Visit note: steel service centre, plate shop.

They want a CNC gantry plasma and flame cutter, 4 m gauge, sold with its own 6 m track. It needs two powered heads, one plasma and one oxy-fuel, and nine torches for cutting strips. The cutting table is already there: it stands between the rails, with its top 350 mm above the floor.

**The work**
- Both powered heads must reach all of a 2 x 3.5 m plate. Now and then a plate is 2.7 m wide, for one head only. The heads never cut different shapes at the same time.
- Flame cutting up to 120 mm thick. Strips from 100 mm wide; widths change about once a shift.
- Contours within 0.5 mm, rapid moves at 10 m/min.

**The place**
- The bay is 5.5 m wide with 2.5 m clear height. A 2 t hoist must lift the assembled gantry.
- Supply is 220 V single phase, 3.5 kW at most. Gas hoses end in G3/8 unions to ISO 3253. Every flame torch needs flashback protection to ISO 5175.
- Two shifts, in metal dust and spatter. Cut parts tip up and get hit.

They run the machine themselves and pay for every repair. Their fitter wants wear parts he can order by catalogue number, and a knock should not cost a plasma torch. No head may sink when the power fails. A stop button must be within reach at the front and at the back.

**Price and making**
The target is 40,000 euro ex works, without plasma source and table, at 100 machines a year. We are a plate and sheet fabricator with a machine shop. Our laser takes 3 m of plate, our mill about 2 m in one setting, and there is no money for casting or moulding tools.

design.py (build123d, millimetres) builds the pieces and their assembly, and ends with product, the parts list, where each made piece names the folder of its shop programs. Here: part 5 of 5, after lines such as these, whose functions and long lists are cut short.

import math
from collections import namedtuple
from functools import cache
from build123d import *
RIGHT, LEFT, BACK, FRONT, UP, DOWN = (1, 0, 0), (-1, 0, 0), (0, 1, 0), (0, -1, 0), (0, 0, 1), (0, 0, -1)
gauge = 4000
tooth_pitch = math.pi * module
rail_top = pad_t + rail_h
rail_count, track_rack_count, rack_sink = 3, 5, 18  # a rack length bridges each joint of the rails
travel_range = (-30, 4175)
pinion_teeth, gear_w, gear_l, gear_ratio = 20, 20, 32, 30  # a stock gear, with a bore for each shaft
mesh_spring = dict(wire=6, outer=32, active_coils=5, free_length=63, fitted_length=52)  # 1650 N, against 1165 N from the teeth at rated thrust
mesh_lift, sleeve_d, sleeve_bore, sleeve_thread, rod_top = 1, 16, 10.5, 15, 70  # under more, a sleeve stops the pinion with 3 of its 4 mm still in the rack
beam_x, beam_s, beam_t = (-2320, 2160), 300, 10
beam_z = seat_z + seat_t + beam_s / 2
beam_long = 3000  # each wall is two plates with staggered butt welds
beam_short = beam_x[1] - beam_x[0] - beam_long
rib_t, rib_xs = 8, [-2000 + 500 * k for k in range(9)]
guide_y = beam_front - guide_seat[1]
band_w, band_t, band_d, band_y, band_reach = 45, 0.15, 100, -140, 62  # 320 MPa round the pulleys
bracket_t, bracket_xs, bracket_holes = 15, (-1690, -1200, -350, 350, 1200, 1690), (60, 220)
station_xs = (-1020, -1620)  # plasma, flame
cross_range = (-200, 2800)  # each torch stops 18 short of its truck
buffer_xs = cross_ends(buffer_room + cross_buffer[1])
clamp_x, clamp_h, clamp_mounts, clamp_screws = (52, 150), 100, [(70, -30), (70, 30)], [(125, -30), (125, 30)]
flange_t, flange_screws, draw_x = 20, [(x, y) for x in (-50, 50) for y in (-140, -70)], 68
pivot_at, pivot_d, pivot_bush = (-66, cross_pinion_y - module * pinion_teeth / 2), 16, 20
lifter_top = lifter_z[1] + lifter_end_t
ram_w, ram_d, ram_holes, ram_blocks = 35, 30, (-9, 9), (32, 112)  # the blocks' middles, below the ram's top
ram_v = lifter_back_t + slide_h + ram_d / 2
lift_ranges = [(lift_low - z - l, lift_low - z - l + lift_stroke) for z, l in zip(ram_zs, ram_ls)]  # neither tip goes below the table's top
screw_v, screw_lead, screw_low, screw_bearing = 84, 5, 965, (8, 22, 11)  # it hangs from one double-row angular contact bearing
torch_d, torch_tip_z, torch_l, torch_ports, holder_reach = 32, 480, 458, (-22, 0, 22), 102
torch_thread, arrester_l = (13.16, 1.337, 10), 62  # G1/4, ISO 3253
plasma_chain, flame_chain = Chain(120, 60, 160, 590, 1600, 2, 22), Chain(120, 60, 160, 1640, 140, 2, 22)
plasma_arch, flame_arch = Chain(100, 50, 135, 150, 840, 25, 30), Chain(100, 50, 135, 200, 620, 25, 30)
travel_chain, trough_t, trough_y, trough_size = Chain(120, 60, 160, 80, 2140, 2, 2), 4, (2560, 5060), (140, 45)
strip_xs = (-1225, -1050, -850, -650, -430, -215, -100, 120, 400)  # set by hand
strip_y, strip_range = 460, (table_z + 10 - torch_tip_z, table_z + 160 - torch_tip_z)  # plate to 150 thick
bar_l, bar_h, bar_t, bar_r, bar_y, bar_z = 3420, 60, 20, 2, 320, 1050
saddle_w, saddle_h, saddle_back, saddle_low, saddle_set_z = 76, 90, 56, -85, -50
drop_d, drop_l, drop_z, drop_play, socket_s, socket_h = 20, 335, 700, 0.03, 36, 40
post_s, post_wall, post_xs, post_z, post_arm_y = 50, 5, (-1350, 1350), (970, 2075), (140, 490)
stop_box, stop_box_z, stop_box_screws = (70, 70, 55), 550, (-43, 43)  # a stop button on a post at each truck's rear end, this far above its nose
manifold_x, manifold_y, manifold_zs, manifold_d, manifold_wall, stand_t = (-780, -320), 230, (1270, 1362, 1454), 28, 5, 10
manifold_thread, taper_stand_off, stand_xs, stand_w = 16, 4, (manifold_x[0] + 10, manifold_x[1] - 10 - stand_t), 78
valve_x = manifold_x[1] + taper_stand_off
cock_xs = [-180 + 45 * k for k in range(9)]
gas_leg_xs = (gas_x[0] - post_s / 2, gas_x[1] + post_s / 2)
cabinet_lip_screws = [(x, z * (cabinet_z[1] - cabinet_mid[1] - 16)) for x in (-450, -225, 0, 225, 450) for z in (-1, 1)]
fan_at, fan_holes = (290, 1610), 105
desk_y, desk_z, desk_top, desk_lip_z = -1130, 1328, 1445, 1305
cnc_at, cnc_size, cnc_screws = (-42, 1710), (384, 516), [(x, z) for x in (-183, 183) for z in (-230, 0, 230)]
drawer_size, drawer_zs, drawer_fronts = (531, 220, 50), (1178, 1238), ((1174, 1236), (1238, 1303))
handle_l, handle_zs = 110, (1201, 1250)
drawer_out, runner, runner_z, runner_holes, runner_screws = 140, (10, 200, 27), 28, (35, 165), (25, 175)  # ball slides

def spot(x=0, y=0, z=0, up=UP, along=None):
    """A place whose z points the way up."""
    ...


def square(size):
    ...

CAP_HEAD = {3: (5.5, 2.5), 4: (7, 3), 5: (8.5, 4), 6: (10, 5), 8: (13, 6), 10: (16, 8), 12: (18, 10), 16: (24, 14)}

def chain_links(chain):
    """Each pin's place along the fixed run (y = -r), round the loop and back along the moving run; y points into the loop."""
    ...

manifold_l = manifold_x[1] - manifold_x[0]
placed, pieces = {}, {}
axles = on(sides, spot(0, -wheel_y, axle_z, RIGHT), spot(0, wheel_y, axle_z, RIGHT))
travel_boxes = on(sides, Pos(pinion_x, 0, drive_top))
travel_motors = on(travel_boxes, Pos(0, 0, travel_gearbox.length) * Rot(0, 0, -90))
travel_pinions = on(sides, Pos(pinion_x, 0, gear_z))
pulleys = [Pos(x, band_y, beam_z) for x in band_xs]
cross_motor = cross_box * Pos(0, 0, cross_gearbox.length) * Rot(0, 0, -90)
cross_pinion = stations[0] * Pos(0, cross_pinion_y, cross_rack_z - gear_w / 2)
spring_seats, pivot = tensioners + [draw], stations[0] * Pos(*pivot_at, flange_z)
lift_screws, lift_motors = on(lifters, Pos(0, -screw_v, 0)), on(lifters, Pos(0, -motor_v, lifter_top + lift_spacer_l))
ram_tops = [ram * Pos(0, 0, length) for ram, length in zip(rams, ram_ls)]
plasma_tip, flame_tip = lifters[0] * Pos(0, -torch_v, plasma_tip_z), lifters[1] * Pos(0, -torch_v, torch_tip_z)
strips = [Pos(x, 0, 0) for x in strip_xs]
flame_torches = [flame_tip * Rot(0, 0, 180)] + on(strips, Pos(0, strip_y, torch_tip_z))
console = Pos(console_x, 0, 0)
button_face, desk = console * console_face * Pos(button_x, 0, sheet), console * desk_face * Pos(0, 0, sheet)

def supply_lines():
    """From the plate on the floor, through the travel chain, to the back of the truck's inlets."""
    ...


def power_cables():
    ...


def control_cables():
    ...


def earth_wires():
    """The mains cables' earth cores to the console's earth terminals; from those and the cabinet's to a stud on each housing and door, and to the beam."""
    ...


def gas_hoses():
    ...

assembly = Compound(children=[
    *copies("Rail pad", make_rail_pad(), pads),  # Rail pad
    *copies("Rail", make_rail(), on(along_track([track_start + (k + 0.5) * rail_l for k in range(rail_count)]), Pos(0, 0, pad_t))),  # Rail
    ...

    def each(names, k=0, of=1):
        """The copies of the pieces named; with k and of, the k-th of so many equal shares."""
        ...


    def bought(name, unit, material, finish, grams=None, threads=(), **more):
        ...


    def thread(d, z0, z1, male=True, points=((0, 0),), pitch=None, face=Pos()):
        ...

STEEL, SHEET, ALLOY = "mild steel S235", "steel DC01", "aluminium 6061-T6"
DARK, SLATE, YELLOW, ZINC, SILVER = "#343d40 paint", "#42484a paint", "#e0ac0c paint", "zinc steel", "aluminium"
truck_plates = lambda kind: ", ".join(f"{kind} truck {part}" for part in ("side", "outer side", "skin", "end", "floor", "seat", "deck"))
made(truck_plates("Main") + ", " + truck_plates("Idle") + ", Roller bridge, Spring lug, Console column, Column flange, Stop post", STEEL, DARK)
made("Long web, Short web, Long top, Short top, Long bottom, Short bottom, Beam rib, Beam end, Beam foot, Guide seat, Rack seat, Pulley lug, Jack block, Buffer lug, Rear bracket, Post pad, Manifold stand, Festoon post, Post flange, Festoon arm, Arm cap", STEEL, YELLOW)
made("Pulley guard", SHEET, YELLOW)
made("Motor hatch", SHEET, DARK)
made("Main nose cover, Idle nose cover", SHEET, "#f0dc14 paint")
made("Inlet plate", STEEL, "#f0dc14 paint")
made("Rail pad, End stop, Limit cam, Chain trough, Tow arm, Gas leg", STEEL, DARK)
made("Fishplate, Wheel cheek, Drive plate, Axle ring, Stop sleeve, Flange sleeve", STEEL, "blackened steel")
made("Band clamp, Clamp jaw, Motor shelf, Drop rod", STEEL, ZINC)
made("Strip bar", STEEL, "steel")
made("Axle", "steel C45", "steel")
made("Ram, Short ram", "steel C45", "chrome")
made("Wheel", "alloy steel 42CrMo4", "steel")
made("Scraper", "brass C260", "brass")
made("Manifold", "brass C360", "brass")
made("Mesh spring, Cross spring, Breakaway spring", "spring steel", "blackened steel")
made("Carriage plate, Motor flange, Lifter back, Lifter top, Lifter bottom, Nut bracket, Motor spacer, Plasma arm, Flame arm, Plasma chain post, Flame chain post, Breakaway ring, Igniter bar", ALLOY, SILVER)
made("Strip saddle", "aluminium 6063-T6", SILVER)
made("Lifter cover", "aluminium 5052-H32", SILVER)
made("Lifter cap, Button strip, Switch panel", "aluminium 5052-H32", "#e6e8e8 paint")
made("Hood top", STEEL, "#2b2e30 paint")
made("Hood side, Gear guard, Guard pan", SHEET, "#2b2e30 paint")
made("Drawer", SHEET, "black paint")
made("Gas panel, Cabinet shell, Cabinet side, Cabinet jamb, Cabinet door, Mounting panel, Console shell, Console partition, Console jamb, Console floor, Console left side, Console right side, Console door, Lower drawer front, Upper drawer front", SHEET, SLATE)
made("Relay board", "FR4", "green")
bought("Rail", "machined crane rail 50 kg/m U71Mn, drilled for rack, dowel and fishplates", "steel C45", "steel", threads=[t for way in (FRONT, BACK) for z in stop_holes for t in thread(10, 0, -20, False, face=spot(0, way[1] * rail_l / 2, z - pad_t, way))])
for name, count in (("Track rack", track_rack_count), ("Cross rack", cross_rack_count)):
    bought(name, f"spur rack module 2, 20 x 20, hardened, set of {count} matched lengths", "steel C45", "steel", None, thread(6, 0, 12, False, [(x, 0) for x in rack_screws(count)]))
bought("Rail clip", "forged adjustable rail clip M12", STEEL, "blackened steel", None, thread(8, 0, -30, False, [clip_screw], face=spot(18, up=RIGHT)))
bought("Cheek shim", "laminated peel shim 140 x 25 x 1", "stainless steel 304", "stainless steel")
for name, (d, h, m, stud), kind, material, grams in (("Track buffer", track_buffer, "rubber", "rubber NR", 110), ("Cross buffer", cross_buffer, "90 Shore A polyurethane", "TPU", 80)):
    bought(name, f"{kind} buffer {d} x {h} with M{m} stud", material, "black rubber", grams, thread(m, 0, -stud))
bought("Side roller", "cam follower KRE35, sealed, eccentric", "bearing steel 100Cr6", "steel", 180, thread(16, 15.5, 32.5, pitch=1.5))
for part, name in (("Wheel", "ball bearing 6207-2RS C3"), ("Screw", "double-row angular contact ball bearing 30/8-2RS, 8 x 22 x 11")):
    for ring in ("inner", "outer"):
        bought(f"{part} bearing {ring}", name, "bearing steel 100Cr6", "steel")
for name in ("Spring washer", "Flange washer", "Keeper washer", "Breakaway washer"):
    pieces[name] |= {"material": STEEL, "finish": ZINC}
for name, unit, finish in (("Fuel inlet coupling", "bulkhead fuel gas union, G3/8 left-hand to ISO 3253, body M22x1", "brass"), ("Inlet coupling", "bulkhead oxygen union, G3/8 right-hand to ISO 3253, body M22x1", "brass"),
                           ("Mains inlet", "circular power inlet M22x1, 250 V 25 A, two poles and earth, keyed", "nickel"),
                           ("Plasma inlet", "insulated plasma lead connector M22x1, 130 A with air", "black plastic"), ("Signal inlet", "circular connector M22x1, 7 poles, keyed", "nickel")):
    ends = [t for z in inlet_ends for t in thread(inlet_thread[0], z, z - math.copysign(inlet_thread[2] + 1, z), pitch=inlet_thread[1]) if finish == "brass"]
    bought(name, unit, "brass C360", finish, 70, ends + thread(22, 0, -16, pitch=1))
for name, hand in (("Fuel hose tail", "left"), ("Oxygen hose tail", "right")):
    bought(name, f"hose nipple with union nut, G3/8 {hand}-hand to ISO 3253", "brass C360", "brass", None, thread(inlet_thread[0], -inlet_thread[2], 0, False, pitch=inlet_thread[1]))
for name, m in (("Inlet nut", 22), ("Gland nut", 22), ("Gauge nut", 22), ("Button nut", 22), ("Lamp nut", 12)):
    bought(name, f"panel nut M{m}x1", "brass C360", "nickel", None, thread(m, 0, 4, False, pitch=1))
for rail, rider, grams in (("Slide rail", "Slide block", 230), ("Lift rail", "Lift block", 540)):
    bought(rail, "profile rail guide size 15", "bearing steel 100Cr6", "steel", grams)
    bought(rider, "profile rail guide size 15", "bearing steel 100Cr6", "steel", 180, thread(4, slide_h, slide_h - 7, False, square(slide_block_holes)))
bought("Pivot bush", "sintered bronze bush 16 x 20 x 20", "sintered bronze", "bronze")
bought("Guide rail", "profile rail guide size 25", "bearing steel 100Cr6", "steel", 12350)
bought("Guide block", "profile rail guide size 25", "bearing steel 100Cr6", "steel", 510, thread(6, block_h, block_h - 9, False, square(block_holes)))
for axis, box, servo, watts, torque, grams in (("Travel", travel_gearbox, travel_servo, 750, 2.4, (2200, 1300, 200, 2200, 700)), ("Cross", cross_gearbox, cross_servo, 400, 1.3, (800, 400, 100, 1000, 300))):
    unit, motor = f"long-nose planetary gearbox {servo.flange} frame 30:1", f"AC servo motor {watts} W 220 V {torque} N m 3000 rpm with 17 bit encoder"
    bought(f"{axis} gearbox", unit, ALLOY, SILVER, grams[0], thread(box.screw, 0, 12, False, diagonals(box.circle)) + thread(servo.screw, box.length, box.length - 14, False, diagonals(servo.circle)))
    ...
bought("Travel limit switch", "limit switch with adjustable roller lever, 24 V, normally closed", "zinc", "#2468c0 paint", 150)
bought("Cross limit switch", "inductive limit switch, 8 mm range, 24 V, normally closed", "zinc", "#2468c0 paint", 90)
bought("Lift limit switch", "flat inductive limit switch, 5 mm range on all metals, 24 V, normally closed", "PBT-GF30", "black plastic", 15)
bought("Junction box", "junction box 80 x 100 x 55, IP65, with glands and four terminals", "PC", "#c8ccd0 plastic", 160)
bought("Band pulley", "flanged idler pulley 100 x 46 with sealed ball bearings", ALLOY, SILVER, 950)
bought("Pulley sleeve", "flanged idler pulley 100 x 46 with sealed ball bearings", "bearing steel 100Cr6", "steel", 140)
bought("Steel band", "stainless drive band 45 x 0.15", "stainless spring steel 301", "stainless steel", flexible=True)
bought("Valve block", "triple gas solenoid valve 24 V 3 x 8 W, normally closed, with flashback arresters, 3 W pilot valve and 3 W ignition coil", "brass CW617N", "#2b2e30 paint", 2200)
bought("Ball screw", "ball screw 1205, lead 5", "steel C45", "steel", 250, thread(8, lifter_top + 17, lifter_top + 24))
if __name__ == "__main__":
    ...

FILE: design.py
    bought("Ball nut", "ball screw 1205, lead 5", "steel C45", "steel", 130)
    for name in ("Screw pulley", "Motor pulley"):
        bought(name, "timing pulley 3M, 20 teeth, D bore 8", ALLOY, SILVER)
    bought("Lift belt", "timing belt 132-3M-9, 3 mm pitch", "rubber CR", "black rubber")
    bought("Lift motor", "DC gear motor 24 V 30 W 3000 rpm, gearbox 6:1, with 0.2 N m power-off brake 24 V 4 W, suppressed", ALLOY, "black paint", 1100)
    bought("Lift motor shaft", "DC gear motor 24 V 30 W 3000 rpm, gearbox 6:1, with 0.2 N m power-off brake 24 V 4 W, suppressed", "steel C45", "steel", 100)
    bought("Lifter plug", "circular connector M16, 8 poles, 5 A, keyed", "zinc", "nickel", 35, thread(16, 0, -12, pitch=1))
    bought("Bellows", "sewn round bellows 70 x 310", "fabric", "black fabric", 110)
    bought("Cone point with thread lock", "cone point set screw M8x20", "alloy steel 42CrMo4", "blackened steel", None, thread(8, 5, 21))
    bought("Proximity switch", "inductive proximity switch M8x1, 4 mm range on all metals, 24 V, NPN, normally open", "brass C360", "nickel", 20, thread(8, 0, 34, pitch=1))
    bought("Plasma torch", "machine plasma torch 130 A", "phenolic laminate", "black plastic", 1100)
    bought("Plasma cap", "machine plasma torch 130 A", "brass C360", "#e6e8e8 paint", 250)
    for kind in ("Flame", "Strip"):
        bought(f"{kind} torch", "machine flame torch 32 mm in its rack holder with friction brake", "brass CW617N", "brass", 1700, thread(torch_thread[0], torch_l, torch_l + torch_thread[2], True, [(x, 0) for x in torch_ports], torch_thread[1]))
        bought(f"{kind} holder", "machine flame torch 32 mm in its rack holder with friction brake", "aluminium A380", SILVER, 600)
    bought("Igniter", "pilot burner with spark plug", "brass C360", "brass", 220)
    bought("Height probe", "capacitive height sensing ring with stem 12", "stainless steel 304", "stainless steel", 120)
    for name, gas in (("Fuel arrester", "fuel gas, G1/4 left-hand"), ("Oxygen arrester", "oxygen, G1/4 right-hand")):
        bought(name, f"torch flashback arrester with non-return valve, {gas}", "brass CW617N", "brass", 85, thread(torch_thread[0], 0, torch_thread[2] + 1, False, pitch=torch_thread[1]))
    for name, chain in (("Plasma drag chain", plasma_chain), ("Flame drag chain", flame_chain), ("Plasma lift chain", plasma_arch), ("Flame lift chain", flame_arch), ("Travel chain", travel_chain)):
        unit = f"drag chain {chain.h} x {chain.w}, R{chain.r}, {len(list(chain_links(chain)))} links, with end brackets"
        bought(name, unit, "PA6", "#141414 plastic")
    bought("Clamp knob", "star knob screw M8x42", "PA6", "black plastic", 35, thread(8, 0, 42))
    bought("Festoon track", "C rail festoon system 40", "galvanised steel DX51D", ZINC)
    bought("Hose trolley", "C rail festoon system 40", STEEL, ZINC, 190)
    bought("Gas cock", "angle gas cock, taper thread M10x1, degreased for oxygen", "brass CW617N", "copper", 75, thread(10, 0, -7, pitch=1))
    bought("Manifold plug", "blanking plug, taper thread M20x1.5", "brass C360", "brass", None, thread(20, -1, -taper_stand_off - manifold_thread, pitch=1.5))
    bought("Solenoid valve", "gas solenoid valve 24 V 10 W, normally closed, with flashback arrester, taper thread M20x1.5", "brass CW617N", "#202020 paint", 750, thread(20, -1, -taper_stand_off - manifold_thread, pitch=1.5))
    bought("Gas gauge", "panel pressure gauge 63", "stainless steel 304", "white paint", 160, thread(22, 0, -20, pitch=1))
    bought("Regulator", "panel gas regulator", "brass CW617N", "brass", 900, thread(22, 0, 16, pitch=1))
    bought("Regulator cap", "panel gas regulator", "brass CW617N", "brass", 200, thread(22, 0, 14, False, pitch=1))
    bought("Servo drive", "AC servo drive 220 V 750 W with safe torque off", "PC-ABS V0", "#303030 plastic", 1500)
    bought("Height controller", "torch height controller 24 V with 3 A motor bridge, brake output, arc voltage and capacitive inputs", "PC-ABS V0", "grey plastic", 900)
    for name in ("Cabinet DIN rail", "Console DIN rail"):
        bought(name, "DIN rail 35 x 7.5", "galvanised steel DX51D", ZINC)
    for name, unit, finish, grams in (("Breaker", "circuit breaker 1P+N C20", "white", 130), ("Mains filter", "mains filter 250 V 20 A", "grey", 350), ("Contactor", "contactor 25 A, coil 24 V 5 W with suppressor", "grey", 480),
                                      ("Power supply", "power supply 24 V 480 W", "grey", 1000), ("Safety relay", "two-channel safety relay 24 V, with contacts delayed 0.5 s", "yellow", 190), ("Fuse terminals", "six fuse terminals 24 V, with fuses 5 x 20", "black", 110),
                                      ("Terminal row", "80 terminal blocks 2.5 mm2, with earth terminals", "grey", 700), ("Console terminal row", "32 two-level terminal blocks 2.5 mm2, with earth terminals", "grey", 480)):
        bought(name, unit, "PA6 V0", f"{finish} plastic", grams)
    bought("Cable entry", "cable entry plate with fifteen membrane grommets and strain relief", "TPE", "black rubber", 120)
    bought("Fan", "filter fan 120 mm 24 V 5 W, IP54", "PBT-GF30", "black plastic", 230, thread(4, 0, 37, False, square(fan_holes)))
    for name in ("Cabinet gasket", "Console gasket"):
        bought(name, "self-adhesive EPDM foam strip 20 x 3", "foam", "black rubber")
    bought("Stop box", "emergency stop enclosure 70 x 70 x 55, IP65, with gland", "PC", "#f0d014 plastic", 110, thread(22, stop_box[2], stop_box[2] - 12, False, pitch=1))
    for name, holes, depth in (("Drawer runner", runner_holes, (0, 3)), ("Drawer slide", runner_screws, (runner[0], runner[0] - 4.5))):
        bought(name, "ball drawer slide 27 x 200 with stop", "galvanised steel DX51D", ZINC, 90, thread(4, *depth, False, [(y, 0) for y in holes], face=spot(up=RIGHT)))
    bought("Drawer catch", "pot magnet catch 16, 40 N, with M4 thread", STEEL, "nickel", 11, thread(4, 0, 6, False))
    bought("Vent filter", "fan filter 120 mm with mat", "ABS", "black plastic", 45, thread(4, 0, 12, False, square(fan_holes)))
    bought("Tower base", "signal tower 50 mm 24 V 3 W", "ABS", "white plastic", 200)
    for colour, finish in (("Green", "#0f9a55"), ("Amber", "#f08018"), ("Red", "#e01838")):
        bought(f"{colour} tower lamp", "signal tower 50 mm 24 V 3 W", "PC", f"{finish} plastic", 50)
    bought("Handle", "bar handle 110", ALLOY, "chrome", None, thread(4, 0, 10, False, [(-handle_l / 2, 0), (handle_l / 2, 0)]))
    bought("CNC unit", "cutting CNC with 17 inch screen 24 V 48 W", SHEET, "#24292a paint", 7500, thread(4, 0, 7, False, cnc_screws))
    bought("CNC screen", "cutting CNC with 17 inch screen 24 V 48 W", "PC", "#0e1210 plastic", 120)
    bought("CNC keys", "cutting CNC with 17 inch screen 24 V 48 W", "PET", "#b8c4c8 plastic", 40)
    for name, unit, m, finish, grams in (("Green lamp", "pilot lamp 12 mm 24 V, green", 12, "#0fb45a", 8), ("Red lamp", "pilot lamp 12 mm 24 V, red", 12, "#d01830", 8), ("Speed knob", "rotary selector with knob", 12, "black", 25),
                                         ("Start button", "push button 22 mm 24 V, green", 22, "#0f9a55", 45), ("Off button", "push button 22 mm 24 V, red", 22, "#d01830", 45), ("Main switch", "rotary main switch 22 mm, two poles, 250 V 25 A, finger-safe", 22, "#202428", 130),
                                         ("Emergency stop button", "emergency stop button 22 mm, two channels", 22, "#d01830", 70), ("Console gland", "cable gland M22x1", 22, "black", 15), ("Hatch gland", "cable gland M22x1", 22, "black", 15)):
        bought(name, unit, "PC", f"{finish} plastic", grams, thread(m, 0, -12, pitch=1))
    bought("Stop collar", "emergency stop collar 60", "PC", "#f0d014 plastic")
    bought("Toggle switch", "toggle switch 24 V 3 A with M6x0.75 bush", "PBT-GF30", "black plastic", 5, thread(6, 0, 8, pitch=0.75))
    bought("Toggle nut", "panel nut M6x0.75", "brass C360", "nickel", None, thread(6, 0, 4, False, pitch=0.75))

    # Bodies
    kinds, trucks, ram_names, arresters = ("plasma", "flame"), ("right", "left"), ("Ram", "Short ram"), "Fuel arrester, Oxygen arrester"
    tails = "Fuel hose tail, Oxygen hose tail"
    inlet_names, drawn = "Fuel inlet coupling, Inlet coupling, Mains inlet, Plasma inlet, Signal inlet", "Spring rod with thread lock, Stop sleeve, Spring washer, Spring nut, Spring lock nut"
    bodies = {"track": each("Rail pad, Rail, Rail dowel, Fishplate, Fishplate bolt, Rail clip, Clip bolt, Clip side screw, Track rack, Track rack screw, End stop, End stop screw, Track buffer, Limit cam, Chain trough, Travel chain")
              + each(f"Inlet plate, {inlet_names}, Inlet nut, {tails}, Travel chain screw", 1, 2)}
    for k in range(len(axles)):
        bodies[f"wheel {k + 1}"] = each("Wheel, Wheel bearing outer", k, len(axles))
    for k, side in enumerate(trucks):
        bodies[f"{side} drive"] = each("Drive plate, Slide block, Slide block screw, Travel gearbox, Travel gearbox screw, Travel motor, Travel motor screw, Gear guard, Guard pan, Guard screw, "
                                       "Travel limit switch, Travel switch screw, Travel switch nut", k, 2) + each(drawn, k, 3)
        bodies[f"{side} pinion"] = each("Travel pinion, Travel pinion screw with thread lock, Travel gearbox output", k, 2)
        bodies[f"{side} rotor"] = each("Travel rotor, Travel gearbox input", k, 2)
        bodies[f"band pulley {k + 1}"] = each("Band pulley", k, 2)
        bodies[f"drawer {k + 1}"] = each("Drawer, Drawer slide, Drawer slide screw, Handle, Handle screw", k, 2) + each(("Lower", "Upper")[k] + " drawer front")
    for k, kind in enumerate(kinds):
        name = kind.capitalize()
        bodies[f"{kind} carriage"] = each("Guide block, Carriage plate, Guide block screw, Band clamp, Band clamp screw, Clamp jaw, Clamp jaw screw, Hood top, Hood side, Hood screw, Lifter back, Lifter screw, Lifter top, Lifter bottom, Lifter top screw, "
                                          "Lifter bottom screw, Lift rail, Lift rail screw, Lift stop pin, Screw bearing outer, Keeper washer, Keeper screw, Lift belt, Motor spacer, Lift motor, Lift motor screw, Lift limit switch, Lift switch screw, Lifter plug, Lifter cover, Lifter cover screw, "
                                          "Lifter cap, Lifter cap screw", k, 2) + each("Chain screw", 2 * k + 1, 8) + each("Chain screw", 2 * k + 4, 8)
        bodies[f"{kind} ram"] = each("Lift block, Ram screw, Nut bracket, Nut bracket screw, Ball nut, Ball nut screw, Arm dowel, Arm screw, Chain post screw", k, 2) + each("Chain screw", 2 * k + 5, 8)
        bodies[f"{kind} ram"] += each(f"{ram_names[k]}, {name} arm, {name} chain post, {name} torch") + each(arresters, 0, len(flame_torches)) * k
        bodies[f"{kind} screw"] = each("Ball screw, Screw bearing inner, Screw pulley, Screw pulley nut with thread lock", k, 2)
        bodies[f"{kind} motor shaft"] = each("Lift motor shaft, Motor pulley", k, 2)
    bodies["plasma carriage"] += each("Motor shelf, Shelf screw, Pivot pin, Flange sleeve, Flange washer, Flange screw, Cross spring, Bellows") + each("Bellows screw", 1, 2)
    bodies["cross drive"] = each("Motor flange, Pivot bush, Cross gearbox, Cross gearbox screw, Cross motor, Cross motor screw") + each(drawn, 2, 3)
    bodies["plasma ram"] += each("Breakaway ring, Cone point with thread lock, Breakaway spring, Breakaway washer, Breakaway screw with thread lock, Proximity switch, Proximity switch nut, Plasma cap, Torch set screw, Plasma lift chain") + each("Bellows screw", 0, 2)
    bodies["flame carriage"] += each("Valve block, Valve block screw, Flame lift chain")
    bodies["flame ram"] += each("Flame holder, Flame holder screw, Igniter bar, Igniter, Height probe, Igniter set screw")
    bodies["cross pinion"] = each("Cross pinion, Cross pinion screw with thread lock, Cross gearbox output")
    bodies["cross rotor"] = each("Cross rotor, Cross gearbox input")
    for k in range(len(strips)):
        bodies[f"strip saddle {k + 1}"] = each("Strip saddle, Clamp knob, Drop rod, Drop rod screw, Strip holder, Strip holder screw", k, len(strips))
        bodies[f"strip torch {k + 1}"] = each("Strip torch", k, len(strips)) + each(arresters, k + 1, len(flame_torches))
    moving = {copy for body in bodies.values() for copy in body}
    bodies["gantry"] = [copy for copy in each(", ".join(placed)) if copy not in moving]

    # Joints, and what drives them
    def joint(name, kind, base, place, axis, moves=None, **more):
        return {"name": name, "type": kind, "on": base, "moves": moves or name, "at": list(place.position), "axis": axis, **more}

    per_mm = lambda teeth: 360 / (teeth * tooth_pitch)
    cross_swing = round(math.degrees(mesh_lift / (draw_x - pivot_at[0] + sleeve_d / 2)), 2)
    joints = [joint("travel", "slide", "track", Pos(gauge / 2, 0, rail_top), BACK, "gantry", range=travel_range, lifts_off=True),
              joint("cross", "slide", "gantry", Pos(station_xs[0], guide_y, beam_z), RIGHT, "plasma carriage", range=cross_range),
              joint("flame cross", "slide", "gantry", Pos(station_xs[1], guide_y, beam_z), RIGHT, "flame carriage", range=cross_range),
              joint("cross drive", "hinge", "plasma carriage", pivot, UP, range=(0, cross_swing)),
              joint("cross pinion", "hinge", "cross drive", cross_pinion, UP), joint("cross rotor", "hinge", "cross drive", cross_motor, UP)]
    couples = [{"follows": "cross pinion", "drive": "cross", "ratio": -per_mm(pinion_teeth), "between": ["Cross pinion-1", "Cross rack-1"]},
               {"follows": "cross rotor", "drive": "cross pinion", "ratio": gear_ratio, "between": ["Cross gearbox input-1", "Cross gearbox output-1"], "unit": True},
               {"follows": "flame cross", "drive": "cross", "ratio": 1, "cable": True}]
    drives = [{"joint": "cross", "by": ["Cross motor-1", "Cross rotor-1"], "rated": 1700, "peak": 3400, "speed": 200}]
    stops, springs = [], []
    for k, (body, base, spring, lift) in enumerate([(f"{side} drive", "gantry", f"Mesh spring-{n + 1}", mesh_lift) for n, side in enumerate(trucks)] + [("cross drive", "plasma carriage", "Cross spring-1", cross_swing)]):
        ends = [list((spring_seats[k] * Pos(0, 0, z)).position) for z in (0, mesh_spring["fitted_length"])]
        springs.append({"copy": spring, "from": [base, ends[0]], "to": [body, ends[1]]})
        stops += [{"joint": body, "at": 0, "between": [each("Travel pinion, Cross pinion")[k], each("Track rack, Cross rack")[k]]}, {"joint": body, "at": lift, "between": [each("Stop sleeve")[k], each("Spring lug, Carriage plate")[k]]}]
    for k, axle in enumerate(axles):
        joints.append(joint(f"wheel {k + 1}", "hinge", "gantry", axle, LEFT))
        couples.append({"follows": f"wheel {k + 1}", "drive": "travel", "friction": True, "between": [f"Wheel-{k + 1}", f"Rail-{rail_count * (k // 2) + 1}"]})
    for k, (side, axis, outward) in enumerate(zip(trucks, (UP, DOWN), (RIGHT, LEFT))):
        joints += [joint(f"{side} drive", "slide", "gantry", travel_boxes[k], outward, range=(0, mesh_lift)),
                   joint(f"{side} pinion", "hinge", f"{side} drive", travel_pinions[k], axis), joint(f"{side} rotor", "hinge", f"{side} drive", travel_motors[k], axis),
                   joint(f"band pulley {k + 1}", "hinge", "gantry", pulleys[k], UP),
                   joint(f"drawer {k + 1}", "slide", "gantry", console * Pos(0, desk_y, drawer_zs[k]), FRONT, range=(0, drawer_out), holds_by=each("Drawer catch, Drawer", k, 2))]
        couples += [{"follows": f"{side} pinion", "drive": "travel", "ratio": per_mm(pinion_teeth), "between": each("Travel pinion, Track rack", k, 2)},
                    {"follows": f"{side} rotor", "drive": f"{side} pinion", "ratio": gear_ratio, "between": each("Travel gearbox input, Travel gearbox output", k, 2), "unit": True}]
        drives.append({"joint": "travel", "by": each("Travel motor, Travel rotor", k, 2), "rated": 3200, "peak": 6400, "speed": 200})
        stops += [{"joint": f"drawer {k + 1}", "at": 0, "between": [("Lower", "Upper")[k] + " drawer front-1", "Console left side-1"]},
                  {"joint": f"drawer {k + 1}", "at": drawer_out, "between": each("Drawer slide, Drawer runner", 2 * k, 4)}]
    for k, kind in enumerate(kinds):
        joints += [joint(f"{kind} lift", "slide", f"{kind} carriage", ram_tops[k] * Pos(0, -ram_v, -sum(ram_blocks) / 2), UP, f"{kind} ram", range=lift_ranges[k]),
                   joint(f"{kind} screw", "hinge", f"{kind} carriage", lift_screws[k] * Pos(0, 0, lifter_top), UP), joint(f"{kind} motor shaft", "hinge", f"{kind} carriage", lift_motors[k], UP)]
        couples += [{"follows": f"{kind} screw", "drive": f"{kind} lift", "ratio": -360 / screw_lead, "between": each("Ball screw, Ball nut", k, 2), "unit": True},
                    {"follows": f"{kind} motor shaft", "drive": f"{kind} screw", "between": each("Motor pulley, Screw pulley", k, 2), "belt": f"Lift belt-{k + 1}"}]
        drives.append({"joint": f"{kind} lift", "by": each("Lift motor, Lift motor shaft", k, 2), "rated": 520, "peak": 900, "speed": 42, "brake": True})
    stop_reach = saddle_w / 2 + CAP_HEAD[8][0] / 2
    limits = [bracket_xs[0] + stop_reach - saddle_w, *strip_xs, bracket_xs[-1] - stop_reach + saddle_w]
    neighbours = ["Saddle stop screw-1", *each("Strip saddle"), "Saddle stop screw-2"]
    for k, x in enumerate(strip_xs):
        saddle, ends = f"strip saddle {k + 1}", (limits[k] + saddle_w - x, limits[k + 2] - saddle_w - x)
        joints += [joint(saddle, "slide", "gantry", Pos(x, bar_y, bar_z), RIGHT, range=ends, holds_by=[f"Clamp knob-{k + 1}", "Strip bar-1"]),
                   joint(f"strip torch {k + 1}", "slide", saddle, Pos(x, strip_y, drop_z), UP, range=strip_range, holds_by=each("Strip holder, Strip torch", k, len(strips)))]
        stops += [{"joint": saddle, "at": end, "between": [neighbours[k + 1], other]} for end, other in zip(ends, (neighbours[k], neighbours[k + 2]))]

    # Joins: MIG fillet welds on the frames, TIG on the housings
    def pairs(first, second, how="weld"):
        return [[a, b, how] for a in first for b in second]

    def in_turn(first, second, how="weld"):
        return [[a, second[k * len(second) // len(first)], how] for k, a in enumerate(first)]

    joins = []
    for k, kind in enumerate(("Main", "Idle")):
        joins += pairs(each(truck_plates(kind))[2:], each(f"{kind} truck side, {kind} truck outer side")) + in_turn(each(f"{kind} truck skin"), each(f"{kind} truck end")[::-1]) + pairs(each("Spring lug", k, 2), each(f"{kind} truck deck"))
        joins += pairs(each("Stop post", k, 2), [f"{kind} truck outer side-1", f"{kind} truck skin-{k + 1}"])
    joins += pairs(each("Roller bridge"), each("Main truck side, Main truck outer side")) + pairs(["Console column-1"], ["Main truck skin-2", "Column flange-1"])
    front = lambda x: "Long web-1" if x < beam_x[0] + beam_long else "Short web-1"
    rear = lambda x: "Short web-2" if x < beam_x[0] + beam_short else "Long web-2"
    top = lambda x: "Long top-1" if x < beam_x[0] + beam_long else "Short top-1"
    bottom = lambda x: "Short bottom-1" if x < beam_x[0] + beam_short else "Long bottom-1"
    walls = {(a(x), b(x)) for x in rib_xs for a in (front, rear) for b in (top, bottom)} | {(wall(beam_x[0]), wall(beam_x[1])) for wall in (front, rear, top, bottom)}
    joins += [[a, b, "weld"] for a, b in sorted(walls)]
    joins += [[rib, wall(x), "weld"] for rib, x in zip(each("Beam rib"), rib_xs) for wall in (front, top, bottom)]
    joins += [[end, wall(x), "weld"] for end, x in zip(each("Beam end"), beam_x) for wall in (front, rear, top, bottom)]
    joins += [[foot, wall(x), "weld"] for foot, x in zip(each("Beam foot"), beam_x[::-1]) for wall in (front, rear)]
    joins += pairs(each("Guide seat"), ["Long web-1"]) + pairs(each("Guide seat")[1::2], ["Short web-1"]) + pairs(each("Rack seat"), ["Long top-1"]) + pairs(["Rack seat-2"], ["Short top-1"])
    joins += in_turn(each("Post flange"), each("Festoon post")) + in_turn(each("Arm cap"), each("Festoon arm")) + in_turn(each("Pulley lug"), each("Beam end"))
    joins += [[lug, front(x), "weld"] for lug, x in zip(each("Buffer lug"), buffer_xs)]
    joins += [[part, rear(x), "weld"] for part, x in zip(each("Rear bracket, Post pad, Manifold stand"), bracket_xs + post_xs + gas_leg_xs + stand_xs)]
    joins += in_turn(each("Hood side"), each("Hood top")) + in_turn(each("Festoon arm"), each("Post flange")) + pairs(each("Cabinet side, Mounting panel"), ["Cabinet shell-1"])
    joins += in_turn(each("Guard pan"), each("Gear guard")) + in_turn(each("Jack block"), ["Pulley lug-2", "Pulley lug-1"])
    joins += pairs(each("Console shell, Console floor, Console partition"), each("Console left side, Console right side")) + in_turn(each("Console jamb"), each("Console right side, Console left side")) + in_turn(each("Cabinet jamb"), each("Cabinet side"))
    joins += in_turn(each("Cabinet gasket, Console gasket"), each("Cabinet door, Console door"), "glue")
    for ring, seat in (("Wheel bearing outer", "Wheel"), ("Screw bearing inner", "Ball screw"), ("Motor pulley", "Lift motor shaft"), ("Board standoff", "Mounting panel"),
                       ("Pivot pin", "Motor shelf"), ("Pivot bush", "Motor flange"), ("Lift stop pin", "Lifter back"), ("Arm dowel", "Ram, Short ram"), ("Travel switch nut", "Gear guard")):
        joins += in_turn(each(ring), each(seat), "press")
    joins += in_turn(each("Rail dowel"), ["Rail-1", "Rail-2", "Rail-5", "Rail-6"], "press")
    cabinet_nuts, console_nuts, lip_nuts = each("Cabinet door nut"), each("Console door nut"), len(cabinet_lip_screws)
    joins += pairs(cabinet_nuts[:lip_nuts], ["Cabinet shell-1"], "press") + in_turn(cabinet_nuts[lip_nuts:], each("Cabinet jamb"), "press")
    joins += in_turn(console_nuts[:6], each("Console shell, Console floor"), "press") + in_turn(console_nuts[6:], each("Console jamb"), "press")
    for clinched, wall in (("Tower nut", "Cabinet shell"), ("Cable entry nut", "Cabinet side"), ("Mounting nut", "Mounting panel"), ("Switch panel nut", "Console shell"),
                           ("DIN rail stud", "Console left side"), ("Earth stud", "Mounting panel, Cabinet door, Console left side, Console door")):
        joins += in_turn(each(clinched), each(wall), "press")
    din_gear = "Breaker, Mains filter, Contactor, Power supply, Safety relay, Fuse terminals, Terminal row"
    joins += pairs(each(din_gear), ["Cabinet DIN rail-1"], "snap") + [["Console terminal row-1", "Console DIN rail-1", "snap"]]

    # Order of assembly
    def put(names, k=0, of=1, way=None, travel=120, own=UP, apart=False):
        """Steps for these copies; each comes from way, or else along its own axis. apart: one at a time."""
        steps = {}
        for copy in each(names, k, of) if isinstance(names, str) else names:
            name, _, n = copy.rpartition("-")
            place = placed[name][int(n) - 1]
            start = way or tuple(round(v, 4) + 0.0 for v in (place * Pos(*own)).position - place.position)
            steps.setdefault((start, copy if apart else name), []).append(copy)
        return [{"put": group, "from": start, "travel": travel} for (start, _), group in steps.items()]

    def unit(names, k=0, of=1, way=UP, travel=300):
        """The parts of one bought unit go in together."""
        return [{"put": each(names, k, of) if isinstance(names, str) else names, "from": way, "travel": travel}]

    def group(name, way, travel, *steps):
        return [{"group": name, "steps": [step for part in steps for step in part]}, {"put": ["@" + name], "from": way, "travel": travel}]

    back = lambda way: tuple(-v for v in way)

    def wheel_set(n):
        out = (RIGHT, LEFT)[n // 2]
        bearing = lambda side, way: unit("Wheel bearing inner, Wheel bearing outer", 2 * n + side, 8, way, 100)
        return group(f"wheel set {n + 1}", DOWN, 300, put("Wheel", n, 4), bearing(0, back(out)), put("Axle", n, 4, out, 200), bearing(1, out),
                     put("Axle ring, Wheel cheek", 2 * n, 8, back(out)), put("Axle ring, Wheel cheek", 2 * n + 1, 8, out), put("Axle set screw, Cheek shim", n, 4)) + put("Cheek bolt", n, 4)

    def sprung(k, spring):
        return put("Spring rod with thread lock", k, 3, travel=150) + put("Stop sleeve", k, 3, own=DOWN) + put(spring) + put("Spring washer, Spring nut, Spring lock nut", k, 3)

    def truck_steps(k, kind):
        out = (RIGHT, LEFT)[k]
        frame = [put(f"{kind} truck side"), put(f"{kind} truck floor, {kind} truck deck, {kind} truck seat", way=out, travel=400), put(f"{kind} truck end", travel=200), put(f"{kind} truck skin", way=UP, travel=500),
                 put(f"{kind} truck outer side", travel=200), put("Spring lug", k, 2, DOWN), put("Stop post", k, 2, UP)]
        if k == 0:
            frame += [put("Roller bridge", way=DOWN), put("Console column, Column flange", travel=200)]
        drive = group(f"{trucks[k]} drive", DOWN, 700, put("Drive plate", k, 2), unit("Travel gearbox, Travel gearbox output, Travel gearbox input", k, 2), put("Travel gearbox screw", k, 2), unit("Travel motor, Travel rotor", k, 2),
                      put("Travel motor screw", k, 2, travel=220), put("Travel pinion", k, 2, DOWN), put("Travel pinion screw with thread lock", k, 2, travel=30))
        fittings = [put("Scraper", k, 2, DOWN), put("Scraper screw", k, 2), put(f"{kind} nose cover"), put("Nose cover screw", k, 2), put("Slide rail, Slide rail screw", k, 2), put("Slide block", k, 2, out, 200), drive,
                    put("Slide block screw", k, 2), sprung(k, each("Mesh spring", k, 2)),
                    group(f"{trucks[k]} guard", out, 220, put("Gear guard", k, 2), put("Guard pan", k, 2, DOWN), put("Travel switch nut", k, 2, travel=40)), put("Guard screw, Travel limit switch, Travel switch screw", k, 2),
                    group(f"{trucks[k]} hatch", out, 120, put("Motor hatch, Hatch gland, Gland nut", k, 2)), put("Hatch screw", k, 2)]
        if k == 0:
            fittings += [put("Side roller", way=DOWN), [{"put": each(name, n, 2), "path": [(0, 0, 30), (0, y, 0), (0, 0, -200)]} for name in ("Side roller washer", "Side roller nut") for n, y in enumerate((-90, 90))]]
            fittings += [put("Junction box, Junction box screw"), put("Tow arm", way=RIGHT), put("Tow arm screw"), put("Inlet plate", 0, 2, RIGHT), put("Inlet screw"), put(inlet_names, 0, 2), put(f"Inlet nut, {tails}", 0, 2, travel=40)]
        return group(f"{trucks[k]} truck", UP, 500, *frame, *fittings, wheel_set(2 * k), wheel_set(2 * k + 1))

    def station_steps(k):
        name = kinds[k].capitalize()
        lifter = group(f"{kinds[k]} lifter", FRONT, 300, put("Lifter back, Lift limit switch, Lift switch screw", k, 2), put("Lift rail, Lift rail screw", k, 2), put("Lift block", k, 2, UP, 500), put("Lift stop pin", 2 * k, 4),
                       put("Lifter bottom", k, 2, DOWN), put("Lifter bottom screw", k, 2), put(ram_names[k], travel=800), put("Ram screw", k, 2), put("Nut bracket, Nut bracket screw", k, 2, travel=300), put("Lift stop pin", 2 * k + 1, 4),
                       unit("Ball screw, Ball nut", k, 2, UP, 500), put("Ball nut screw", k, 2, travel=300), put("Lifter top, Lifter top screw", k, 2), unit("Screw bearing inner, Screw bearing outer", k, 2), put("Keeper washer, Keeper screw, Screw pulley, Screw pulley nut with thread lock, Motor spacer", k, 2),
                       group(f"{kinds[k]} lift motor", UP, 150, unit("Lift motor, Lift motor shaft", k, 2), put("Motor pulley", k, 2, DOWN)), [{"put": each("Lift belt", k, 2), "in_place": "wound"}], put("Lift motor screw", k, 2))  # the belt is looped over both pulleys
        steps = group(f"{kinds[k]} carriage plate", FRONT, 400, put("Carriage plate", k, 2), put("Band clamp, Clamp jaw", k, 2, BACK), put("Band clamp screw, Clamp jaw screw", k, 2)) + put("Guide block screw", k, 2)
        if k == 0:
            steps += group("shelf", UP, 400, put("Motor shelf, Pivot pin")) + put("Shelf screw")
            steps += group("cross drive", UP, 400, put("Motor flange, Pivot bush"), unit("Cross gearbox, Cross gearbox output, Cross gearbox input"), put("Cross gearbox screw"), unit("Cross motor, Cross rotor"), put("Cross motor screw", travel=150),
                           put("Cross pinion", way=DOWN), put("Cross pinion screw with thread lock", travel=30))
            steps += put("Flange sleeve, Flange washer, Flange screw", travel=300) + sprung(2, "Cross spring")
        steps += [{"put": each("Lifter plug", k, 2), "path": [(0, 20, 0), (150, 0, 0)]}] + lifter + put("Lifter screw", k, 2) + put("Lifter cover, Lifter cap", k, 2, FRONT, 200) + put("Lifter cover screw, Lifter cap screw", k, 2) + group(f"{kinds[k]} hood", UP, 300, put("Hood top", k, 2), put("Hood side", k, 2, DOWN)) + put("Hood screw", k, 2)
        if k == 0:
            steps += put("Bellows", way=DOWN, travel=400) + put("Bellows screw", 1, 2, travel=30)
        steps += put("Arm dowel", k, 2, DOWN) + put(f"{name} arm", way=DOWN) + put("Arm screw", k, 2) + put(f"{name} chain post") + put("Chain post screw", k, 2)
        if k == 0:
            return steps + put("Bellows screw", 0, 2, travel=30) + put("Cone point with thread lock, Breakaway ring, Breakaway spring, Breakaway washer, Breakaway screw with thread lock, Proximity switch, Proximity switch nut") + unit("Plasma torch, Plasma cap", way=DOWN, travel=360) + put("Torch set screw")
        steps += [{"put": each("Flame holder, Flame torch"), "path": [(0, 0, -20), (0, -200, 0)]}] + put("Flame holder screw") + put("Igniter bar", way=DOWN) + put("Igniter, Height probe", way=DOWN, travel=300)
        return steps + put("Igniter set screw, Valve block") + put("Valve block screw", travel=200)

    order = put("Rail pad, Limit cam, Chain trough") + put("Inlet plate", 1, 2, UP) + put(inlet_names, 1, 2) + put(f"Inlet nut, {tails}", 1, 2, travel=40) + put(["Rail-1", "Rail-6"], travel=200)
    for dowel, rail, way in ((1, 2, BACK), (2, 3, BACK), (4, 5, FRONT), (3, 4, FRONT)):
        order += put([f"Rail dowel-{dowel}"], way=way) + [{"put": [f"Rail-{rail}"], "path": [(0, 30 * way[1], 0), (0, 0, 200)]}]
    order += put("Fishplate, Fishplate bolt") + put("Rail clip", own=RIGHT) + put("Clip side screw") + put("Clip bolt", travel=200) + put("Track rack, Track rack screw, End stop, End stop screw, Track buffer")
    order += truck_steps(0, "Main") + truck_steps(1, "Idle")
    order += group("beam", UP, 500, put("Long web, Short web", 0, 2), put("Long bottom, Short bottom, Long top, Short top, Beam rib", way=BACK, travel=400), put("Long web, Short web", 1, 2), put("Beam end", 0, 2, LEFT), put("Beam end", 1, 2, RIGHT),
                   put("Beam foot", way=DOWN), put("Guide seat", apart=True), put("Rack seat", way=UP, apart=True), put("Pulley lug", own=LEFT), put("Jack block", own=BACK), put("Buffer lug", way=FRONT), put("Rear bracket, Post pad, Manifold stand", way=BACK, travel=300))
    order += [{"put": [bolt], "path": [(0, 0, 60), (0, math.copysign(300, place.position.Y), 0)]} for bolt, place in zip(each("Beam bolt"), placed["Beam bolt"])]
    order += put("Cross buffer") + [{"put": each("Jack screw"), "path": [(20, 0, 0), (0, -100, 0)]}]
    order += [step for k in range(2) for step in unit(each("Guide rail", k, 2) + each("Guide block")[k::2], way=FRONT)]
    covered = [screw for screw, place in zip(each("Guide rail screw"), placed["Guide rail screw"]) if place.position.X < 0]
    order += put([screw for screw in each("Guide rail screw") if screw not in covered]) + [{**put(covered)[0], "aside": dict.fromkeys(each("Guide block"), (gauge / 2, 0, 0))}]
    order += put("Cross rack", way=UP) + put("Cross rack screw, Cross limit switch, Cross switch screw")
    order += unit("Band pulley, Pulley sleeve", 0, 2, LEFT) + unit("Band pulley, Pulley sleeve", 1, 2, RIGHT) + put("Pulley bolt, Pulley nut")
    order += station_steps(0) + station_steps(1) + [{"put": ["Steel band-1"], "in_place": "threaded"}] + put("Pulley guard", own=LEFT, travel=200) + put("Pulley guard screw")
    order += put("Strip bar, Strip bar screw")
    for k in reversed(range(len(strips))):
        order += put("Strip saddle", k, len(strips), LEFT, strip_xs[k] + bar_l / 2 + saddle_w)
    order += put("Saddle stop screw, Clamp knob") + put("Drop rod", way=DOWN) + put("Drop rod screw")
    for k in range(len(strips)):
        order += [{"put": each("Strip holder, Strip torch", k, len(strips)), "path": [(0, 0, -50), (0, 300, 0)]}]
    order += put("Strip holder screw", travel=60) + put(arresters, travel=30)
    order += put("Manifold", way=RIGHT, travel=manifold_l + 20) + put("Manifold set screw") + [{"put": each("Gas cock"), "path": [(0, 0, 10), (0, 120, 0)]}] + put("Manifold plug, Solenoid valve")
    for k in range(len(post_xs)):
        order += group(f"post {k + 1}", UP, 400, put("Festoon post, Post flange, Festoon arm", k, 2, UP), put("Arm cap", k, 2))
    order += put("Gas leg", travel=400) + put("Post bolt", travel=80) + put("Stop box, Stop box screw", travel=80) + unit("Festoon track, Hose trolley", way=BACK) + put("Festoon screw") + [{"put": each("Festoon nut"), "path": [(0, 0, 12), (0, 80, 0)]}]
    order += put("Gas panel", way=FRONT, travel=200) + put("Gas panel screw", travel=40) + put("Gas gauge, Gauge nut") + put("Regulator", way=BACK, travel=200) + put("Regulator cap")
    jambed = lambda name, k, nuts: group(f"{name.lower()} jamb {k + 1}", BACK, 60, put(f"{name} jamb", k, 2), put(nuts, travel=20))
    order += group("cabinet", UP, 700, put("Cabinet shell"), put(cabinet_nuts[:lip_nuts] + each("Tower nut"), travel=20), group("panel", BACK, 400, put("Mounting panel"), put("Board standoff", way=FRONT), put("Mounting nut"), put("Earth stud", 0, 4, FRONT), put("Earth nut", 0, 4)),
                   group("vent wall", LEFT, 120, put("Cabinet side", 0, 2), put("Cable entry nut", 0, 2)), group("fan wall", RIGHT, 120, put("Cabinet side", 1, 2), put("Cable entry nut", 1, 2)),
                   *[jambed("Cabinet", k, cabinet_nuts[lip_nuts + k:][:1]) for k in range(2)]) + put("Cabinet bolt", travel=30)
    order += put("Servo drive, Height controller, Device screw, Cabinet DIN rail", travel=300) + put("DIN rail screw") + put(din_gear, travel=300) + put("Relay board, Board screw", travel=300)
    order += [{"put": each(name), "path": [(x, 0, 0), (0, 250, 0)]} for name, x in (("Vent filter", 28), ("Fan", -28))] + put("Fan screw, Cable entry, Cable entry screw", travel=20)
    earthed = lambda name, k: put(name) + put("Earth stud", k, 4, own=DOWN) + put("Earth nut", k, 4)
    order += group("cabinet back", BACK, 120, earthed("Cabinet door", 1), put("Cabinet gasket", own=DOWN)) + put("Cabinet door screw")
    order += unit("Tower base, Green tower lamp, Amber tower lamp, Red tower lamp") + put("Tower screw", travel=30)
    order += group("console", UP, 300, earthed("Console left side", 2), put("DIN rail stud", way=LEFT), group("console base", RIGHT, 600, put("Console floor"), put(console_nuts[3:6], travel=20)),
                   group("console front", RIGHT, 600, put("Console shell"), put(console_nuts[:3], travel=20), put("Switch panel nut", travel=20)), put("Console partition", way=RIGHT, travel=600), put("Console right side"),
                   *[jambed("Console", k, console_nuts[6 + 2 * k:][:2]) for k in range(2)])
    order += [{"put": each("Console bolt"), "path": [(0, 0, 60), (0, 300, 0)]}] + put("Drawer catch", travel=300) + [{"put": each("Catch screw"), "path": [(0, 20, 0), (0, 0, 40), (0, 300, 0)]}]
    order += unit("CNC unit, CNC screen, CNC keys", way=FRONT) + put("CNC screw, Button strip, Stop collar, Start button, Off button, Emergency stop button, Main switch, Console gland")
    order += put(["Green lamp-1", "Red lamp-1"]) + put("Button nut", travel=60) + put(each("Lamp nut")[:2], travel=40)
    desk_up = tuple((desk * Pos(*UP)).position - desk.position)
    order += group("switch desk", desk_up, 100, put("Switch panel, Speed knob"), put("Toggle switch", own=DOWN), put("Toggle nut"), put(each("Green lamp")[1:] + ["Red lamp-2"]), put(each("Lamp nut")[2:], travel=40)) + put("Switch panel screw")
    order += put("Console DIN rail") + put("DIN rail nut") + [{"put": each("Console terminal row"), "path": [(60, 0, 0), (0, 300, 0)]}] + group("console back", BACK, 120, earthed("Console door", 3), put("Console gasket", own=DOWN)) + put("Console door screw")
    for k, level in enumerate(("Lower", "Upper")):
        slid = [unit("Drawer runner, Drawer slide", 2 * k + n, 4, way, 60) for n, way in enumerate((LEFT, RIGHT))]
        order += group(f"{level.lower()} drawer", FRONT, 300, put("Drawer", k, 2), *slid, put("Drawer slide screw", k, 2, travel=30), put(f"{level} drawer front"), put("Handle", k, 2), put("Handle screw", k, 2, travel=30)) + put("Runner screw", k, 2)
    chain_names = ("Plasma drag chain", "Flame drag chain", "Plasma lift chain", "Flame lift chain", "Travel chain")
    order += [{"put": each(name), "in_place": "threaded"} for name in chain_names]  # laid link by link round their cables
    for k, path in enumerate([[(0, 0, 90), (0, -250, 0)], *[[(0, 0, 30)]] * 3, *[[(0, -90, 0), (150, 0, 0)], [(0, -30, 0)]] * 2]):
        order += [{"put": each("Chain screw", k, 8), "path": path}]
    order += [{"put": each("Travel chain screw"), "path": [(0, 0, 90), (200, 0, 0)]}]

    # Supply rails
    #   220 V single phase, 3.5 kW: inlet on the floor, travel chain, inlet on the truck, 3 x 2.5 mm2 cable to the main switch and on to the cabinet's terminal row, C20 breaker, mains filter; then the 24 V supply, and through the contactor the three servo drives.
    #   Earth: the mains cable's core goes through the earth terminals of both rows to a stud on each housing and door, and to the beam; each servo has its own core.
    #   24 V 20 A: power supply to the fuse terminals, by 2.5 mm2. From there: safety relay 10 A, on 1.5 mm2; CNC 3.15 A, lamps and switches 1 A, limit switches 1 A, fan 0.5 A, all on 0.5 mm2; one spare.
    #   24 V through the safety relay: both height controllers (2.2 A each with the brake, fused 3 A) by one 6 A contact; the relay board with valves and tower (3.8 A with all on, fused 5 A) by another.
    #   Plasma: the arc current and its air come from a source beside the machine, through the 22 mm lead; the work lead goes from the source to the table.
    # Loads and inputs
    #   Travel and cross servos: one drive each, by a 1.5 mm2 power cable (12 A peak) and a screened encoder cable; they have no brake.
    #   Lift motors, their brakes and their two limit switches: the station's height controller, by the 8 mm cable and the eight-pole plug. Unfed, a brake holds 1500 N at the ram.
    #   Capacitive ring: the flame height controller, by a 5 mm coaxial cable.
    #   Proximity switches, in series: the plasma height controller, by the 5 mm cable. Arc start and divided arc voltage: the same, by the 8 mm cable to the signal inlet.
    #   Travel and cross limit switches: the CNC, by 6 mm cables and the terminal row. Each truck homes on its own front cam, which squares the gantry.
    #   Solenoid valves, valve block with pilot valve and ignition coil, and signal tower: the relay board, by the terminal row and 5 to 7 mm cables.
    #   Three stop buttons, on the console and on a post at each truck's rear end: two channels in series to the safety relay. It drops its 24 V at once, so the arc ends, the gas shuts, the lift brakes close and the servos ramp down;
    #   0.5 s later it takes both safe torque off inputs from each servo drive, by a 4 mm cable, and drops the contactor.
    # Terminals: 67 of the cabinet's 80 ways are taken, and 54 of the console's 64.
    band_front = band_y - band_d / 2 + band_t / 2
    band_pull = {"d": band_t, "finish": "stainless steel", "through": [["plasma carriage", [station_xs[0] + clamp_x[0], band_front, beam_z], LEFT], ["flame carriage", [station_xs[1] + clamp_x[1], band_front, beam_z], LEFT]]}  # the stretch of band between the clamps

    # Each gas of the strip torches runs from its solenoid valve along the manifold to the last cock
    flows = [{"of": gas, "bar": bar, "in": [valve_x + 120, manifold_y, z], "out": [sum(manifold_x) / 2 + cock_xs[0], manifold_y + 25, z + manifold_d / 2 + 30], "bore": 4}
             for gas, bar, z in zip(("propane", "oxygen", "oxygen"), (1, 4, 8), manifold_zs)]

    product = {
        "name": "CNC gantry plasma and flame cutting robot, 4 m gauge",
        "yearly": 100,
        "pieces": pieces,
        "bodies": bodies,
        "joins": joins,
        "joints": joints,
        "stops": stops,
        "springs": springs,
        "couples": couples,
        "drives": drives,
        "tools": [{"on": "Plasma cap-1", "at": list(plasma_tip.position), "payload_kg": 40}, {"on": "Flame torch-1", "at": list(flame_tip.position), "payload_kg": 40}],
        "slings": [[f"{name}-1", *ends] for name, ends in zip(chain_names, (("gantry", "plasma carriage"), ("gantry", "flame carriage"), ("plasma carriage", "plasma ram"), ("flame carriage", "flame ram"), ("track", "gantry")))]
        + [["Bellows-1", "plasma carriage", "plasma ram"]],
        "cables": supply_lines() + power_cables() + control_cables() + earth_wires() + gas_hoses() + [band_pull],
        "order": order,
        "tolerances": {"together": [["Ram", "Plasma arm"], ["Short ram", "Flame arm"]]},
        "stands": False,
        "mounted": each("Rail pad, Limit cam, Chain trough") + ["Inlet plate-2"],
        "show": [{"move": {"plasma lift": 150}, "seconds": 0.6},
                 {"move": {"travel": 900, "cross": 100}, "seconds": 1.2},
                 {"move": {"plasma lift": 0, "flame lift": -110}, "seconds": 0.7},
                 {"move": {"cross": 650}, "seconds": 0.9, "steady": True},
                 {"move": {"travel": 2100}, "seconds": 1.2, "steady": True},
                 {"move": {"cross": 100}, "seconds": 0.9, "steady": True},
                 {"move": {"travel": 900}, "seconds": 1.2, "steady": True},
                 {"move": {"plasma lift": 150, "flame lift": 0}, "seconds": 0.6},
                 {"move": {"travel": 0, "cross": 0, "plasma lift": 0}, "seconds": 1.2}],
        "spec": {"grams": 2300000, "volts": 220, "watts": 3500, "flows": flows},  # the mass is an estimate: 1,450 kg of gantry and 850 kg of track
    }
